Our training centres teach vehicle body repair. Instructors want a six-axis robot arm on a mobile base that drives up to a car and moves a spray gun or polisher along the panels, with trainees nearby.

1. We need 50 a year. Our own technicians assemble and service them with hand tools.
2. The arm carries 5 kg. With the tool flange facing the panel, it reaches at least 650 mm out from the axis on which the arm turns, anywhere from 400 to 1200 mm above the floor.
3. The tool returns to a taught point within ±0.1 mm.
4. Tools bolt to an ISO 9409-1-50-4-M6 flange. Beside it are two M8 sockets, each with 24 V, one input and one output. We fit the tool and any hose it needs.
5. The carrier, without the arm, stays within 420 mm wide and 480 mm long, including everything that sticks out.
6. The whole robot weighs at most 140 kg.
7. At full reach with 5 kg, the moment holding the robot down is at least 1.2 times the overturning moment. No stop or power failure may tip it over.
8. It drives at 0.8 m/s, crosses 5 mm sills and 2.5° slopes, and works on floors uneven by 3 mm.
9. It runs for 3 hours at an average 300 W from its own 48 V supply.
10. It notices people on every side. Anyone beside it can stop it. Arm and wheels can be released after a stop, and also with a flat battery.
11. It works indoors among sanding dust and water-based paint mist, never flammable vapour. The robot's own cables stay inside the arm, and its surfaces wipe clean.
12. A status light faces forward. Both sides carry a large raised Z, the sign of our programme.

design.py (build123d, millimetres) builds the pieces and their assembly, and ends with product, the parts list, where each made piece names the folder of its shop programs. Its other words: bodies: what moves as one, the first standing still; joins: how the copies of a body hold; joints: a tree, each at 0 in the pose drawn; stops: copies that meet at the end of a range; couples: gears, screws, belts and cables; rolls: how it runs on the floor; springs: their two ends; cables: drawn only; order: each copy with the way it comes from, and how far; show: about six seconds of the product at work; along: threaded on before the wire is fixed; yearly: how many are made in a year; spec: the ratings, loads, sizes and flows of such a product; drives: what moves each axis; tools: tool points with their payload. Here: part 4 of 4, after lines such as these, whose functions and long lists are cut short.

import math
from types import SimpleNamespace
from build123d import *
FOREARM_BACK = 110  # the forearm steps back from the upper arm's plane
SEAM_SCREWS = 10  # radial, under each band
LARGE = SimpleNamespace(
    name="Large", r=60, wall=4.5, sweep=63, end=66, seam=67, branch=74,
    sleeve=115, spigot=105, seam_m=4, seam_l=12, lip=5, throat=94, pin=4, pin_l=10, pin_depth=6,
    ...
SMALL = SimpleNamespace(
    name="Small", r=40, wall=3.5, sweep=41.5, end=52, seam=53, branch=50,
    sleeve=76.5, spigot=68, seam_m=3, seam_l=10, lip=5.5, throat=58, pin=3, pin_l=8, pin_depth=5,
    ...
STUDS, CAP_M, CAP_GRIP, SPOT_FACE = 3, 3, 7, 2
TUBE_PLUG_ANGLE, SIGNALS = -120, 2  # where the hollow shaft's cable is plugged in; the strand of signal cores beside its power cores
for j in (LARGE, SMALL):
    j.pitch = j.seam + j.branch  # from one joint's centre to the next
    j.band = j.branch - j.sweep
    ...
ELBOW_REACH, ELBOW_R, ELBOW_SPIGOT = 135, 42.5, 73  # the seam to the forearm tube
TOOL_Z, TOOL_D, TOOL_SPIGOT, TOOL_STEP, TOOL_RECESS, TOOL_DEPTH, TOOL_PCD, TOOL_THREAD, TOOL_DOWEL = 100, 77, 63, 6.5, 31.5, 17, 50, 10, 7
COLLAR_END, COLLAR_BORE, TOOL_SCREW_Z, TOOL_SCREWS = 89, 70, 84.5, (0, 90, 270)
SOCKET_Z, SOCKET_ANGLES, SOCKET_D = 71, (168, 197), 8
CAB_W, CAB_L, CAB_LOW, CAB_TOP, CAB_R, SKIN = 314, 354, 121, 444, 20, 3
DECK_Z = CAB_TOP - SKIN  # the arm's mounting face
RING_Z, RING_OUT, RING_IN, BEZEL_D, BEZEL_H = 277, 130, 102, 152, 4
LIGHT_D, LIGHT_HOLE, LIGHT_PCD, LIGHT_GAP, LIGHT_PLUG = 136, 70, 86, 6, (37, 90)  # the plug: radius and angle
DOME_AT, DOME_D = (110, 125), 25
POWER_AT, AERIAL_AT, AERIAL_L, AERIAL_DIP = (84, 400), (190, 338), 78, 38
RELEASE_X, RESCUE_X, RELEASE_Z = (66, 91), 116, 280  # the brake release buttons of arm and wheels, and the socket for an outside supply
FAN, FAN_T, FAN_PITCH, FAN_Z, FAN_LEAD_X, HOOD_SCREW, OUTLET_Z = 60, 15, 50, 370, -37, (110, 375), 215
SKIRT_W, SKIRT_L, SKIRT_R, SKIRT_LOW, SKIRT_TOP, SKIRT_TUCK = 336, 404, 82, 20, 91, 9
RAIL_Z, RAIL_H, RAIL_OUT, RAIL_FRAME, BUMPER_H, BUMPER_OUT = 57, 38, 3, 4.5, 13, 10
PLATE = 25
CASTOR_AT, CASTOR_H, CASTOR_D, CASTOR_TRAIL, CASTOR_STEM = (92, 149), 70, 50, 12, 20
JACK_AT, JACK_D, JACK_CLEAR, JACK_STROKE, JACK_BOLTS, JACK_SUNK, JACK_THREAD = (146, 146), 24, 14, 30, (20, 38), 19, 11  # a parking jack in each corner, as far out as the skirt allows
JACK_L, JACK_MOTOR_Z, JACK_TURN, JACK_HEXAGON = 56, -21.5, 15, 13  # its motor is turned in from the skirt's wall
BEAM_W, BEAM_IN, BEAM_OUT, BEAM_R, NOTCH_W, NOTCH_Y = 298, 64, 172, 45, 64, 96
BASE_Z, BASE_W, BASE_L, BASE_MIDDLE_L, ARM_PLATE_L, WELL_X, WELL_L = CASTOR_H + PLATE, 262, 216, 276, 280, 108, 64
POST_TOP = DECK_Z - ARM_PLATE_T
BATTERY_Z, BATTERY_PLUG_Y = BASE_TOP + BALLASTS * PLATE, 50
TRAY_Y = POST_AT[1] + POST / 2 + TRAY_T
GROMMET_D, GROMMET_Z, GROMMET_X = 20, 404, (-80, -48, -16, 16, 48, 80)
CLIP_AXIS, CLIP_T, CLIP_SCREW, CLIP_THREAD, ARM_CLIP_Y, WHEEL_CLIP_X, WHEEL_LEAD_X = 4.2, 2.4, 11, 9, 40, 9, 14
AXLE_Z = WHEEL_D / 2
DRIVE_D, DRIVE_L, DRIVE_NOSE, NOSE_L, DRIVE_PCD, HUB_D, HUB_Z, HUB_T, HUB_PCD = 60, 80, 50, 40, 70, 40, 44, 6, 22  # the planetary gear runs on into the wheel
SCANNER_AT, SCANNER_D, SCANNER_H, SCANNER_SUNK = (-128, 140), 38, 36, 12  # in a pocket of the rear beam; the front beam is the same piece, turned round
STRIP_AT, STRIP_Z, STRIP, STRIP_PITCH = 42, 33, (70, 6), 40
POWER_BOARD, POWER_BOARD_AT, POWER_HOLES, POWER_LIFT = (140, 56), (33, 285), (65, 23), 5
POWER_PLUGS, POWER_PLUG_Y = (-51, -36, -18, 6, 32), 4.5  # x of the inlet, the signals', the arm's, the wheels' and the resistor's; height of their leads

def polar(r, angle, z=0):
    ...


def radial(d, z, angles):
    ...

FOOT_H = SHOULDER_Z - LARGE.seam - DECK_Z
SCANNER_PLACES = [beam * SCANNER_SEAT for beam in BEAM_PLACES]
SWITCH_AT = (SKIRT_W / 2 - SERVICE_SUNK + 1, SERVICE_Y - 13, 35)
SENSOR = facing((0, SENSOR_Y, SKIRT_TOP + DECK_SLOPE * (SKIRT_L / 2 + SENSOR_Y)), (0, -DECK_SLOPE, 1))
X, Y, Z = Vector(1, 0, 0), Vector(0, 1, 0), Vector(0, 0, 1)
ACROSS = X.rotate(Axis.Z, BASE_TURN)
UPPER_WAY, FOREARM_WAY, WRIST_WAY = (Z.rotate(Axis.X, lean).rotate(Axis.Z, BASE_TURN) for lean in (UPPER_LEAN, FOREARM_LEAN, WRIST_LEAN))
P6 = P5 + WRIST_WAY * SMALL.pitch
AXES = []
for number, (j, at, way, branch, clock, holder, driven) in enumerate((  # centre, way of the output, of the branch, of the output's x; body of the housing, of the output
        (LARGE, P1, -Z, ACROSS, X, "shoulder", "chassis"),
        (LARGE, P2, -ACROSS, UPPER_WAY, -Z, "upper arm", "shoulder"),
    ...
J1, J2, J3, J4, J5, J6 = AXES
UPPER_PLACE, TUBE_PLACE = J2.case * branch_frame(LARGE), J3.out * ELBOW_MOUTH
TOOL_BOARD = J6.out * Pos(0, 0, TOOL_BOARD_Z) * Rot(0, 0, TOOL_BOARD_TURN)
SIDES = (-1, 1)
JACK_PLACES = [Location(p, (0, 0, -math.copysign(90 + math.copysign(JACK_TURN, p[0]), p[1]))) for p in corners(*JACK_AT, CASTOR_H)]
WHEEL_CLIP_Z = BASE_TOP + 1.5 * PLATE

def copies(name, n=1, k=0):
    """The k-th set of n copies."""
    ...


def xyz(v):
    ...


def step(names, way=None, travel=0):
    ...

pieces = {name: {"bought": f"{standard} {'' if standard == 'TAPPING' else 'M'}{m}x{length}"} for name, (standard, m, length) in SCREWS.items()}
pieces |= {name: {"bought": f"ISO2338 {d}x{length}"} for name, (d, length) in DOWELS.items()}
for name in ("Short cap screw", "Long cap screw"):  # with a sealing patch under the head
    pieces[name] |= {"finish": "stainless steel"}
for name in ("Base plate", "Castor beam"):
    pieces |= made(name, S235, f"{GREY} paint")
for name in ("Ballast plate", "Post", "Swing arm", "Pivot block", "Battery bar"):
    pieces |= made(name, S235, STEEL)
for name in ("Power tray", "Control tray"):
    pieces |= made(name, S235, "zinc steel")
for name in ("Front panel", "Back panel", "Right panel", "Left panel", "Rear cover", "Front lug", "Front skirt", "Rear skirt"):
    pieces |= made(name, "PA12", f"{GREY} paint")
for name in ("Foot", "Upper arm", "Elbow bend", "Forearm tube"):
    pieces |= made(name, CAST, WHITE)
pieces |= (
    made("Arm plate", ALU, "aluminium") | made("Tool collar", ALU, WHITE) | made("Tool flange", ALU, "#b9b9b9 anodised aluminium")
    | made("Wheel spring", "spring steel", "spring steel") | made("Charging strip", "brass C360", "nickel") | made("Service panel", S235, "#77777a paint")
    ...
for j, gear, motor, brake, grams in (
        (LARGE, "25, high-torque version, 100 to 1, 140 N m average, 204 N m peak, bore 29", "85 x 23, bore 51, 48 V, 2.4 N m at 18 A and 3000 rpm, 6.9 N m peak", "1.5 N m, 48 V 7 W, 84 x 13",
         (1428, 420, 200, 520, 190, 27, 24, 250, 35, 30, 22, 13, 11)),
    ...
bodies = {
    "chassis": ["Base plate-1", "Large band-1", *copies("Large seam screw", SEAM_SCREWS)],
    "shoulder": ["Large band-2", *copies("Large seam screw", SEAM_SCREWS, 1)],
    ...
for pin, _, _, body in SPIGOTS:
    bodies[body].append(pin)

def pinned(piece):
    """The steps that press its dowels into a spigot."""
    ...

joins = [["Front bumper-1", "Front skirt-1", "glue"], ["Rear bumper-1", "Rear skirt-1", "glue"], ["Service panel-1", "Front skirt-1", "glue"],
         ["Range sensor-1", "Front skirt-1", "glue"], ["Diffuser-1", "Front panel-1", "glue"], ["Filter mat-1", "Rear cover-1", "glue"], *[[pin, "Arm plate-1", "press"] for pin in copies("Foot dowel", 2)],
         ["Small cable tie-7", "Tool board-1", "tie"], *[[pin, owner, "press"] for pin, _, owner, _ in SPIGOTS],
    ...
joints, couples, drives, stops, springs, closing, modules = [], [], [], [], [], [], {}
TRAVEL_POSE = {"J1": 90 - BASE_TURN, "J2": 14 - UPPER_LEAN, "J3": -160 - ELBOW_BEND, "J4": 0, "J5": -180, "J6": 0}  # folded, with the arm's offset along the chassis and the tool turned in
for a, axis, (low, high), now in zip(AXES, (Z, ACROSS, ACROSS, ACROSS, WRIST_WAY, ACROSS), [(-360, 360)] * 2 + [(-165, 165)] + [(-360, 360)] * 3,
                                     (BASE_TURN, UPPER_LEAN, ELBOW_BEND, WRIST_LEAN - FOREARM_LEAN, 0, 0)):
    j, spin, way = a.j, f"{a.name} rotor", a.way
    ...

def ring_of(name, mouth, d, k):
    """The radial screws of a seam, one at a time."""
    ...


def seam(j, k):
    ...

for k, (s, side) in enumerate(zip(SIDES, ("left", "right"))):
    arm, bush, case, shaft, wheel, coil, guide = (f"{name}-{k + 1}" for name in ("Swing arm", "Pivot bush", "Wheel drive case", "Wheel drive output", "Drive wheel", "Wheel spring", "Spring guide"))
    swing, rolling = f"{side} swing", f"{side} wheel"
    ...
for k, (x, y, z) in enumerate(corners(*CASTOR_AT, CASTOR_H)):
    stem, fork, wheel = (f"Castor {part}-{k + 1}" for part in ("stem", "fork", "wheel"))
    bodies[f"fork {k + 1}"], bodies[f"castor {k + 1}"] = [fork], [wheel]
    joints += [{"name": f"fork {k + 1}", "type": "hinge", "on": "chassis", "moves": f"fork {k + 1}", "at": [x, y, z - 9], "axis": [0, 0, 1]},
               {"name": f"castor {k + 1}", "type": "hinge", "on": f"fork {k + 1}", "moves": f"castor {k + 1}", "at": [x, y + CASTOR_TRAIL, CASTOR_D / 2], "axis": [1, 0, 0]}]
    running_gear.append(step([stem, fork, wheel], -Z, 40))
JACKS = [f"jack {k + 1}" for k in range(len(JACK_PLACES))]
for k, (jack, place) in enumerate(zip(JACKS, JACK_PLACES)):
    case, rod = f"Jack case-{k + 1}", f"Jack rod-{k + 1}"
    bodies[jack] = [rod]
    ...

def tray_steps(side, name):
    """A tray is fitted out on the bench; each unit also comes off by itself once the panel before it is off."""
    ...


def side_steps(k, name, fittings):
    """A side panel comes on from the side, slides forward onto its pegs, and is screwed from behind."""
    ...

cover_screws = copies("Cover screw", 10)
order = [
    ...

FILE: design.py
    step(["Arm plate-1"], Z, 30), step(copies("Upper post bolt", 4), Z, 40), step(copies("Foot dowel", 2), Z, 20),
    step(copies("Cable clip", 2), Y, 70), step(copies("Clip screw", 2), Y, 70), step(["Cable clip-3"], -Z, 20), step(["Clip screw-3"], -Z, 20),
    *tray_steps(1, "Power tray"), *tray_steps(-1, "Control tray"),
    {"group": "service panel", "steps": [step(["Service panel-1"]), step(["Main switch-1"], X, 20), step(["Switch nut-1"], -X, 20)]},
    {"group": "front skirt", "steps": [step(["Front skirt-1"]), step(["Front bumper-1"], -Y, 320), step(["Range sensor-1"], Plane(SENSOR).z_dir, 15)]},
    {"group": "rear skirt", "steps": [step(["Rear skirt-1"]), step(["Rear bumper-1"], Y, 100), step(copies("Charging strip", 2), Y, 20),
                                      step(copies("Terminal sleeve", 2), -Y, 20), step(copies("Strip screw", 4), -Y, 20)]},
    step(["@front skirt"], -Y, 330), step(["@rear skirt"], Y, 100), step(copies("Skirt screw", 8), -Z, 70), step(["@service panel"], X, 25),
    *[{"put": names, "path": [[0, 0, 70], [0, 90 * s, 0]]} for k, s in enumerate(SIDES) for names in ([f"Scanner-{k + 1}"], copies("Scanner screw", 2, k))],
    step(["Foot-1"], Z, 20), step(copies("Foot bolt", 4), Z, 90),
    *modules["J1"], step(["@J1"], Z, 30), *seam(LARGE, 0),
    *modules["J2"], step(["@J2"], ACROSS, 30), *seam(LARGE, 1),
    {"group": "upper arm", "steps": [step(["Upper arm-1"]), *pinned("Upper arm-1")]}, step(["@upper arm"], UPPER_WAY, 30), *seam(LARGE, 2),
    *modules["J3"], step(["@J3"], UPPER_WAY, 30), *seam(LARGE, 3),
    step(["Elbow bend-1"], -ACROSS, 30), *seam(LARGE, 4),
    {"group": "forearm", "steps": [step(["Forearm tube-1"]), *pinned("Forearm tube-1")]}, step(["@forearm"], FOREARM_WAY, 30), *ring_of("Large seam screw", TUBE_PLACE, 2 * ELBOW_R, 5),
    *modules["J4"], step(["@J4"], FOREARM_WAY, 30), *seam(SMALL, 0),
    *modules["J5"], step(["@J5"], ACROSS, 30), *seam(SMALL, 1),
    *modules["J6"], step(["@J6"], WRIST_WAY, 30), *seam(SMALL, 2),
    *[step([name], Plane(J6.out * place).z_dir, 20) for name, place in zip(copies("Tool socket", 2), radial(0, 0, SOCKET_ANGLES))],
    step(copies("Small encoder spacer", STUDS, 3), ACROSS, 40), step(["Tool board-1"], ACROSS, 40), step(copies("Tool board screw", STUDS), ACROSS, 40),
    # The cables are threaded as the arm grows. Now they are plugged in and tied, and the joints are closed.
    {"put": ["Small cable tie-7"], "in_place": "tied"}, *closing,
    {"group": "tool flange", "steps": [step(["Tool flange-1"]), *pinned("Tool flange-1")]}, step(["@tool flange"], ACROSS, 20),
    *[step([name], Plane(J6.out * place).z_dir, 20) for name, place in zip(copies("Small seam screw", len(TOOL_SCREWS), SEAM_SCREWS), radial(0, 0, TOOL_SCREWS))],
    # Battery and panels come last, and come off in the reverse order with the arm in place.
    step(["Battery-1"], -X, 270),
    *[item for k, s in enumerate(SIDES) for item in (
        {"group": f"bar {k + 1}", "steps": [step([f"Battery bar-{k + 1}"]), step([f"Battery pad-{k + 1}"], X * -s, 15)]}, step([f"@bar {k + 1}"], X * s, 20), step(copies("Bar screw", 2, k), X * s, 30))],
    {"group": "front panel", "steps": [
        step(["Front panel-1"]), step(["Diffuser-1", *copies("Front lug", 2), "Reset button-1"], -Y, 30), step(["Switch nut-2"], Y, 30), step(["Light board-1"], Y, 30), step(cover_screws[:8], Y, 30),
        step(["Stop button-1"], Z, 40), step(["Button nut-1"], -Z, 30)]},
    step(["@front panel"], -Y, 180), *[step(copies("Front screw", 2, k), X * s, 40) for k, s in enumerate(SIDES)],
    *side_steps(0, "Left panel", [step(["Aerial-1"], -X, 20), step(["Aerial nut-1"], X, 30)]),
    *side_steps(1, "Right panel", [step(["Power button-1"], X, 30), step(["Button nut-3"], -X, 30), step(["Aerial-2"], X, 20), step(["Aerial nut-2"], -X, 30)]),
    {"group": "rear cover", "steps": [step(["Rear cover-1"]), step(["Filter mat-1"], -Y, 30)]},
    {"group": "back panel", "steps": [
        step(["Back panel-1"]), step(["Fan-1"], Y, 20), step(copies("Fan screw", 4), -Y, 20), step(["@rear cover"], Y, 30), step(cover_screws[8:], -Y, 50),
        step(["Stop button-2"], Z, 40), step(["Button nut-2"], -Z, 30), step([*copies("Release button", 2), "Rescue socket-1"], Y, 30), step(copies("Button nut", 3, 1), -Y, 30)]},
    step(["@back panel"], Y, 210), step(copies("Back screw", 4), Y, 60)]


def cable(d, finish, *runs):
    """runs: a body, its frame and the corners of the way in it. Each corner is rounded to three diameters."""
    way = [(body, (frame * Pos(p)).position) for body, frame, points in runs for p in points]
    legs = [(b - a).normalized() for (_, a), (_, b) in zip(way, way[1:])]
    marks = [(*way[0], legs[0])]
    for (body, corner), before, after in zip(way[1:], legs, legs[1:]):
        back = 3 * d * math.tan(math.radians(before.get_angle(after)) / 2)
        marks += [(body, corner - before * back, before), (body, corner + after * back, after)]
    marks.append((*way[-1], legs[-1]))
    kept = [mark for last, mark in zip([None, *marks], marks) if not last or (mark[1] - last[1]).length > 0.2]
    return {"d": d, "finish": f"{finish} rubber", "through": [[body, xyz(p), xyz(heading)] for body, p, heading in kept]}


def plug_z(j):
    return j.driver_z - j.board_t - j.plug_h


def tube_end(a, aside=0):
    """From the plug beside the hollow shaft into the shaft."""
    return a.holder, a.case * Rot(0, 0, TUBE_PLUG_ANGLE), [(a.j.tube_plug, aside, plug_z(a.j)), (0, aside, plug_z(a.j))]


def branch_end(a, aside=0):
    """From the plug at the branch, through its tie, past boards, brake and motor, into the branch."""
    x = a.j.branch_tie + 3 * a.j.cable + 1.5
    return a.holder, a.case, [(a.j.branch_plug, aside, plug_z(a.j)), (x, aside, plug_z(a.j)), (x, aside, 0)]


def backward(run):
    return *run[:2], run[2][::-1]


def in_cabinet(d, finish, *points):
    return cable(d, finish, ("chassis", Location(), points))


def riser(x, y):
    """Up through the rear notch in the plates, and out to y, clear of the units."""
    return [(x, 133, 130), (x, y, 170)]


def front_riser(s, k, z, x, to=(-132, 340)):
    """From the level z up the k-th of the ways in the front notch, and at x into a unit on the control tray."""
    way, (y, height) = (s * (NOTCH_W / 2 - 3.5), -NOTCH_Y - 6 - 5 * k), to
    return [(*way, z), (*way, 135), (way[0], -145 - 3 * k, 190), (x, -145 - 3 * k, height), (x, y, height)]


def lane(k, dx, dz, *ys):
    """Through the k-th grommets, off their centres by dx and dz."""
    return [(GROMMET_X[k] + dx, y, GROMMET_Z + dz) for y in ys]


def drop(k, dx, dz, back, front=-115):
    """From behind the power tray, over the battery, and down into the safety controller."""
    return [*lane(k, dx, dz, back, front), (GROMMET_X[k] + dx, front, 381)]


def wheel_cable(s, swing):
    """It hangs from a clip on the ballast in a free loop, which has 40 to spare at the end of the wheel's drop."""
    x, wall, loop = s * WHEEL_CLIP_X, NOTCH_Y + CLIP_AXIS, 128
    run = in_cabinet(6, "orange", (x, 112, 209), (x, 112, 196), (x, wall, WHEEL_CLIP_Z + 14), (x, wall, WHEEL_CLIP_Z - 14), (x, loop, BASE_Z), (x, loop, CASTOR_H))
    run["through"] += [[swing, [s * WHEEL_LEAD_X, DRIVE_D / 2 + out, AXLE_Z], [0, -1, 0]] for out in (10, 0)]
    return run


def jack_cable(place, *points):
    return cable(3, "blue", ("chassis", place, [(JACK_L + out, 0, JACK_MOTOR_Z) for out in (0, 13)]), ("chassis", Location(), points))


def scanner_cable(place, finish, aside, *points):
    """It rises in the scanner's blind sector."""
    out = SCANNER_D / 2 + 11
    return cable(3, finish, ("chassis", place, [(SCANNER_D / 2, aside, 6), (out, aside, 6), (out, aside, PLATE + 2)]), ("chassis", Location(), points))


# Rails, each with its own return lead:
#   48 V, 40 A: battery to the fuse block; from its 40 A fuse to the contactors, from its 7.5 A fuse to the converter. The main switch works the battery's remote input.
#     The charging strips feed the battery's charge input, which stays dead until it senses the charger. With a flat battery, the rescue socket feeds the 7.5 A and both 2 A fuses through diodes.
#   48 V drive rail, 30 A: through both contactors in series to the power board, and from its 15 A fuses to the arm and to the wheel driver, which the controller holds to 12 A each.
#     The precharge unit bridges the second contactor for 0.3 s before that closes (33 ohm, 1.7 A). Above 57 V the rail feeds the brake resistor, through a 3 A fuse.
#     The resistor's thermostat makes the safety controller open the contactors, and its thermal fuse stands behind that.
#     Each small drive board has a 10 A fuse behind its inlet; the controller holds the wrist to 8 A.
#   48 V logic rail, 2 A: from a 2 A fuse, always on, to the processors and encoders of the joints and to the tool board.
#   48 V safe rail, 2 A: from the other 2 A fuse through two relay contacts of the safety controller. It alone feeds the eight brake coils and the joints' gate drivers,
#     and it enables the wheel driver and the tool's outputs.
#   24 V, 10 A: converter to computer, safety controller, network switch and fan; the safety controller passes it on to contactor coils, precharge unit, scanners, jacks and light board.
#   12 V (from the safe rail) and 3.3 V (from the logic rail): made on each drive board, behind 47 ohm that damp the lead. 24 V, 1 A, fused: made on the tool board; each tool socket has it, with one input and one output.
# Joints: two loose strands of fine-stranded cores in braided sleeves, which take a turn of twist each way, run from drive board to drive board through each hollow shaft and branch, and are tied to the board
#   at each plug. One has the drive rail (3 x 0.5 mm2 a pole, in the wrist 2 x 0.5), the other the logic rail, the safe rail and the CAN pair, which ends at the tool board's resistor.
#   Each drive board has its own leads to the motor (22 A peak in the large joints, 3.5 A in the small), the brake and the encoder board.
# Wheels: one cable a side carries motor (15 A peak), brake and encoder from the wheel driver, which hangs on the computer's second CAN bus. Jacks: one cable each carries 24 V, the end switch and that bus.
# Safety: both stop buttons, both bumpers, both scanners, the jacks' end switches, the contactors' mirror contacts, the thermostat and the reset button are inputs of the safety controller.
#   It reads both wheels' encoders, and over the CAN buses the jacks' loads and each joint's torque, and its position and speed from both of its encoders.
#   At a stop the drives slow down along their path. After 0.7 s, or at once if a drive leaves its ramp or passes a limit, it drops both contactors and the safe rail, so that no bridge can switch and all eight brakes close.
#   While a release button is held, the safe rail of the arm or of the wheels is fed past it, with the contactors open: the brakes lift, and the shorted windings let the arm sink slowly.
#   The wheels' button first draws the jacks up, and works only once the arm is folded. With no supply at all, a flat spanner winds them up by the hexagons over their pads.
# The computer takes the power button, the range sensor, which looks up for overhangs, and the aerials, and reaches scanners and safety controller through the network switch.
CORES = (("red", -1), ("black", 1))  # a pair, side by side
PLUG_Y, PLUG_Z = TRAY_Y + POWER_LIFT + POWER_PLUG_Y, POWER_BOARD_AT[1] + POWER_BOARD[1] / 2 - 9  # inside the power board's sockets
INLET_X, SIGNAL_X, ARM_X, WHEELS_X, RESISTOR_X = (POWER_BOARD_AT[0] + x for x in POWER_PLUGS)
cables = []
for power in (True, False):
    large, small = ((j.cable, "black", -SIGNALS / 2) if power else (SIGNALS, "green", j.cable / 2) for j in (LARGE, SMALL))
    d, finish, aside = large
    cables += [
        cable(d, finish, ("chassis", Pos(aside, 0, 0), [(ARM_X, PLUG_Y, PLUG_Z), (ARM_X, PLUG_Y, 324), (ARM_X, 142, 350), *lane(3, -2, 0, 142, 88),
                                                        (0, ARM_CLIP_Y + 14, POST_TOP - CLIP_AXIS), (0, 0, POST_TOP - CLIP_AXIS), (0, 0, DECK_Z + FOOT_H - 20)]), backward(tube_end(J1, aside))),
        cable(d, finish, branch_end(J1, aside), backward(tube_end(J2, aside))),
        cable(d, finish, branch_end(J2, aside), backward(branch_end(J3, aside)))]
    d, finish, aside = small
    cables += [
        cable(d, finish, tube_end(J3, aside), ("forearm", J3.out, [(0, aside, FOREARM_BACK)]), backward(branch_end(J4, aside))),
        cable(d, finish, tube_end(J4, aside), backward(branch_end(J5, aside))),
        cable(d, finish, tube_end(J5, aside), backward(branch_end(J6, aside))),
        cable(d, finish, tube_end(J6, aside), ("tool", TOOL_BOARD * Rot(0, 0, TUBE_PLUG_ANGLE), [(r, aside, SMALL.board_t + SMALL.plug_h) for r in (0, SMALL.tube_plug)]))]
cables += [cable(2.5, "black", ("tool", J6.out, [polar(r, angle, SOCKET_Z) for r in (SMALL.motor_plug - 2, SMALL.r - 7)])) for angle in SOCKET_ANGLES]
for a in AXES:
    j = a.j
    rim, top, clear = j.board_d / 2 - 1, j.driver_z - j.board_t, j.case_rear_d / 2 + 2.5 * j.lead + 1
    for d, finish, angle, aside, r, z, out, high, end in (
            *[(j.lead, core, j.lead_angle, k * j.lead_pitch, j.stator / 2 - j.stator_rim, j.stack_z - 1.5 - j.lead / 2, clear, j.lead + 0.5, j.motor_plug - 3 * j.lead) for k, core in zip((-1, 0, 1), ("red", "yellow", "black"))],
            (1.5, "blue", j.brake_angle, 0, j.brake_d / 2, j.case_end - 3, rim + 6, 2, rim - 6),
            (1, "white", j.link_angle, 0, rim, j.reader_z - j.board_t - 1.5, rim + 4, 1.5, rim - 4)):  # motor, brake and encoder board
        cables.append(cable(d, finish, (a.holder, a.case * Rot(0, 0, angle) * Pos(0, aside), [(r, 0, z), (out, 0, z), (out, 0, top - high), (end, 0, top - high)])))
for s, side, port, front_jack, rear_jack in zip(SIDES, ("left", "right"), (-82, 58), JACK_PLACES[:2], JACK_PLACES[2:]):
    cables += [
        wheel_cable(s, f"{side} swing"),
        in_cabinet(2, "black", (s * 149, *AERIAL_AT), (s * 143, *AERIAL_AT), (s * 143, -112, AERIAL_AT[1]), (s * 143, -112, 230), (port, -112, 230)),
        jack_cable(rear_jack, (s * 95, 85, 56), (s * 28, 85, 56), (s * 28, 112, 56), (s * 28, 112, 130), (s * 28, 152, 180), (s * 28, 152, 205),
                   *lane(5 if s > 0 else 2, 0, 5.5, 152, -120), (s * 45, -120, 396), (s * 45, -120, 381)),
        jack_cable(front_jack, (s * 120, -58, 62), (s * 28.5, -58, 62), *front_riser(s, 0, 62, s * 50))]
for core, s in CORES:
    cables += [
        in_cabinet(5, core, *lane(0, 3 * s, 0, BATTERY_PLUG_Y, 118), (GROMMET_X[0] + 3 * s, 118, 388)),  # battery to fuse block
        in_cabinet(4, core, (-23 * s, 196, STRIP_Z), (-23 * s, 133, STRIP_Z), *riser(-23 * s, 143), *lane(1, -2.5 * s, -2, 143, BATTERY_PLUG_Y)),  # charging strips
        in_cabinet(2, core, (-93, 114 + 2 * s, 372), (-103, 114 + 2 * s, 372), (-103, 114 + 2 * s, 308)),  # fuse block to converter
        in_cabinet(3.5, core, (WHEELS_X + 2.5 * s, PLUG_Y, PLUG_Z), (WHEELS_X + 2.5 * s, PLUG_Y, 335), (WHEELS_X + 2.5 * s, 133, 335), (WHEELS_X + 2.5 * s, 133, 253)),
        in_cabinet(2.5, core, (RESISTOR_X + 2.5 * s, PLUG_Y, PLUG_Z), (RESISTOR_X + 2.5 * s, PLUG_Y, 333 - 3 * s), (76, PLUG_Y, 333 - 3 * s)),
        in_cabinet(2, "red", (45, 114, 365 + 5 * s), (28, 114, 365 + 5 * s)),  # precharge unit, across the second contactor
        in_cabinet(2, core, (RESCUE_X + s, CAB_L / 2 - 18, RELEASE_Z), (RESCUE_X + s, 150, RELEASE_Z), (RESCUE_X + s, 161, 320), (-45 + s, 161, 380), (-45 + s, 124, 380)),  # rescue socket to fuse block
        in_cabinet(1.5, core, (-70 + s, 124, 250), (-70 + s, 170, 250), (FAN_LEAD_X + s, 170, FAN_Z), (FAN_LEAD_X + s, 184 - s, FAN_Z), (-FAN / 2, 184 - s, FAN_Z)),  # fan
        in_cabinet(1.5, core, (s, -164.4, RING_Z + LIGHT_PLUG[0] + 3), (s, -164.4, 303), (s, -150, 303), (s, -150, 340), (s, -132, 340))]  # light board
cables += [
    in_cabinet(5, "red", (-86, 124, 369), (-86, 152, 369), (-86, 152, 338), (-86, 136, 338)),  # fuse, both contactors, power board, and back to the bus bar
    in_cabinet(5, "red", (-52, 126, 338), (-38, 126, 338), (-26, 126, 362), (-12, 126, 362)),
    in_cabinet(5, "red", (-7, 130, 353), (-7, 130, 343), (INLET_X - 3.6, PLUG_Y, 324), (INLET_X - 3.6, PLUG_Y, PLUG_Z)),
    in_cabinet(5, "black", (INLET_X + 3.6, PLUG_Y, PLUG_Z), (INLET_X + 3.6, PLUG_Y, 341), (-44, PLUG_Y, 341), (-44, PLUG_Y, 358)),
    in_cabinet(3, "blue", (-96, 124, 285), (-96, 166, 285), *lane(2, -2.5, 2.5, 166, -143), (-18.5, -143, 290), (-18.5, -132, 290)),  # 24 V to computer, safety controller and switch
    in_cabinet(3, "blue", (-88, 124, 285), (-88, 158, 285), *drop(2, -2.5, -2.5, 158)),
    in_cabinet(3, "blue", (-80, 124, 285), (-80, 162, 285), *lane(2, 2.5, 2.5, 162, -148), (80, -148, 330), (80, -124, 330)),
    in_cabinet(2, "yellow", (-60, 136, 328), (-60, 150, 328), *drop(2, 2.5, -2.5, 150)),  # contactor coils
    in_cabinet(2, "yellow", (20.5, 122, 389), *drop(3, 4.5, 0, 122)),
    in_cabinet(1.5, "yellow", (50, 116, 380), *drop(4, 0, -5.5, 116)),  # precharge unit's coil
    in_cabinet(2, "green", (13, -132, 290), (13, -143, 290), *lane(3, 2, 4.5, -143, 146), (SIGNAL_X + 2, 146, 335), (SIGNAL_X + 2, PLUG_Y, 325), (SIGNAL_X + 2, PLUG_Y, PLUG_Z)),  # the arm's CAN pair, safe rail and logic rail
    in_cabinet(1.5, "yellow", (SIGNAL_X, PLUG_Y, PLUG_Z), (SIGNAL_X, PLUG_Y, 327), (SIGNAL_X, 139, 338), *drop(3, 2, -4.5, 139)),
    in_cabinet(1.5, "red", (SIGNAL_X - 2, PLUG_Y, PLUG_Z), (SIGNAL_X - 2, PLUG_Y, 347), (-37, PLUG_Y, 347), (-37, PLUG_Y, 358)),
    in_cabinet(1.5, "red", (-50, 124, 368), (-50, 134, 368), *drop(2, 0, -5.5, 134)),  # the safe rail's fuse to the safety controller, and on to the wheel driver
    in_cabinet(1.5, "yellow", (44, 136, 235), (44, 154, 235), *drop(4, -2.5, 2.5, 154)),
    *[in_cabinet(2, "yellow", (x, CAB_L / 2 - 18, RELEASE_Z), (x, 146, RELEASE_Z), *lane(5, 5.5 * s, 0, 146, -112 - 2 * s), (80 + 5.5 * s, -112 - 2 * s, 376), (60, -112 - 2 * s, 376)) for x, s in zip(RELEASE_X, SIDES)],  # release buttons
    in_cabinet(3, "green", (50.5, -132, 290), (50.5, -143, 290), *lane(4, 2.5, 2.5, -143, 157), (50.5, 157, 235), (50.5, 136, 235)),  # computer to wheel driver and switch, switch to safety controller
    in_cabinet(3, "grey", (45, -132, 240), (45, -155, 240), (88, -155, 265), (88, -124, 265)),
    in_cabinet(3, "grey", (94, -124, 342), (94, -155, 342), (35, -155, 342), (35, -132, 342)),
    scanner_cable(SCANNER_PLACES[0], "grey", -2, (120, -117, 142), (120, -147, 200), (92, -147, 300), (92, -124, 300)),  # to the network switch and the safety controller
    scanner_cable(SCANNER_PLACES[0], "yellow", 2, (116, -120, 142), (116, -160, 215), (26, -160, 340), (26, -132, 340)),
    scanner_cable(SCANNER_PLACES[1], "grey", -2, (-108, 144, 200), (6, 148, 215), *lane(5, -2.5, -2.5, 148, -115), (77.5, -115, 350)),
    scanner_cable(SCANNER_PLACES[1], "yellow", 2, (-104, 148, 205), (-6, 152, 225), *drop(4, -2.5, -2.5, 148)),
    in_cabinet(2, "yellow", (38, 136, 235), (38, 151, 235), *drop(4, -5.5, 0, 151)),  # the wheels' encoders, both CAN buses and the resistor's thermostat to the safety controller
    *[in_cabinet(2, "green", (x, -117, 305), (x, -117, 329)) for x in (24, 32)],
    in_cabinet(1.5, "yellow", (90, 117, 352), (90, 128, 352), *drop(4, 5.5, 0, 128)),
    in_cabinet(2, "yellow", (0, SKIRT_L / 2 + RAIL_OUT, RAIL_Z), (0, 133, RAIL_Z), *riser(0, 148), *drop(4, 2.5, -2.5, 148)),  # bumpers
    in_cabinet(2, "yellow", (0, -SKIRT_L / 2 - RAIL_OUT, RAIL_Z), (0, -175, RAIL_Z), *front_riser(1, 1, RAIL_Z, 20)),
    in_cabinet(3, "yellow", (-DOME_AT[0], -DOME_AT[1], CAB_TOP - 22), (-DOME_AT[0], -DOME_AT[1], 365), (-60, -DOME_AT[1], 365)),  # stop buttons
    in_cabinet(3, "yellow", (*DOME_AT, CAB_TOP - 22), (*DOME_AT, GROMMET_Z + 2.5), *lane(5, 2.5, 2.5, DOME_AT[1], -126), (82.5, -126, 370), (60, -126, 370)),
    in_cabinet(2, "yellow", (0, -163, RING_Z), (0, -155, RING_Z), (-10, -155, 290), (-10, -155, 340), (-10, -132, 340)),  # reset button
    in_cabinet(2, "blue", (141, *POWER_AT), (134.5, *POWER_AT), (134.5, -120, POWER_AT[1]), (134.5, -120, 220), (58, -120, 220)),  # power button
    cable(2, "grey", ("chassis", SENSOR, [(0, 0, -7), (0, 0, -15)]), ("chassis", Location(), [(-8, -172, RAIL_Z), *front_riser(-1, 1, RAIL_Z, -20, (-132, 230))])),
    in_cabinet(2, "red", (SWITCH_AT[0] - 14, *SWITCH_AT[1:]), (145, *SWITCH_AT[1:]), (116, 78, 44), (95, 92, 50), (22, 92, 50), (22, 122, 50), (22, 122, 130), (29, 156, 170),
               *lane(1, 0, 4, 156, BATTERY_PLUG_Y))]  # main switch

product = {
    "name": "Mobile manipulator", "yearly": 50,
    "pieces": pieces, "bodies": bodies, "joins": joins, "joints": joints, "couples": couples, "drives": drives, "stops": stops, "springs": springs,
    "rolls": {"along": [0, 1, 0], "wheels": [["left wheel", "Drive wheel-1"], ["right wheel", "Drive wheel-2"], *[[f"castor {k}", f"Castor wheel-{k}"] for k in (1, 2, 3, 4)]]},
    "tools": [{"on": "Tool flange-1", "at": xyz(P6 + ACROSS * TOOL_Z), "payload_kg": 5}],
    "cables": cables, "order": order,
    "show": [
        {"move": dict.fromkeys(JACKS, JACK_CLEAR), "seconds": 1.4}, {"light": True, "seconds": 0.2},
        {"move": {"J1": 50, "J2": -12, "J3": 35, "J4": -23, "J5": -90, "J6": 90}, "seconds": 1.2},
        {"move": {"J1": -50, "J5": -40, "J6": -90}, "seconds": 1.2},
        {"move": {"J2": -25, "J3": 20, "J4": 5}, "seconds": 0.5},
        {"move": {"J1": 50, "J5": -130, "J6": 280}, "seconds": 2.1},
        {"move": TRAVEL_POSE, "seconds": 1.6}, {"move": dict.fromkeys(JACKS, 0), "seconds": 1.4}, {"move": {"roll": -300}, "seconds": 1.2}],
    "spec": {"grams": 110000, "volts": 48, "watts": 300, "run_hours": 3, "mates": [["Tool flange-1", f"PCD {TOOL_PCD}"]]}}
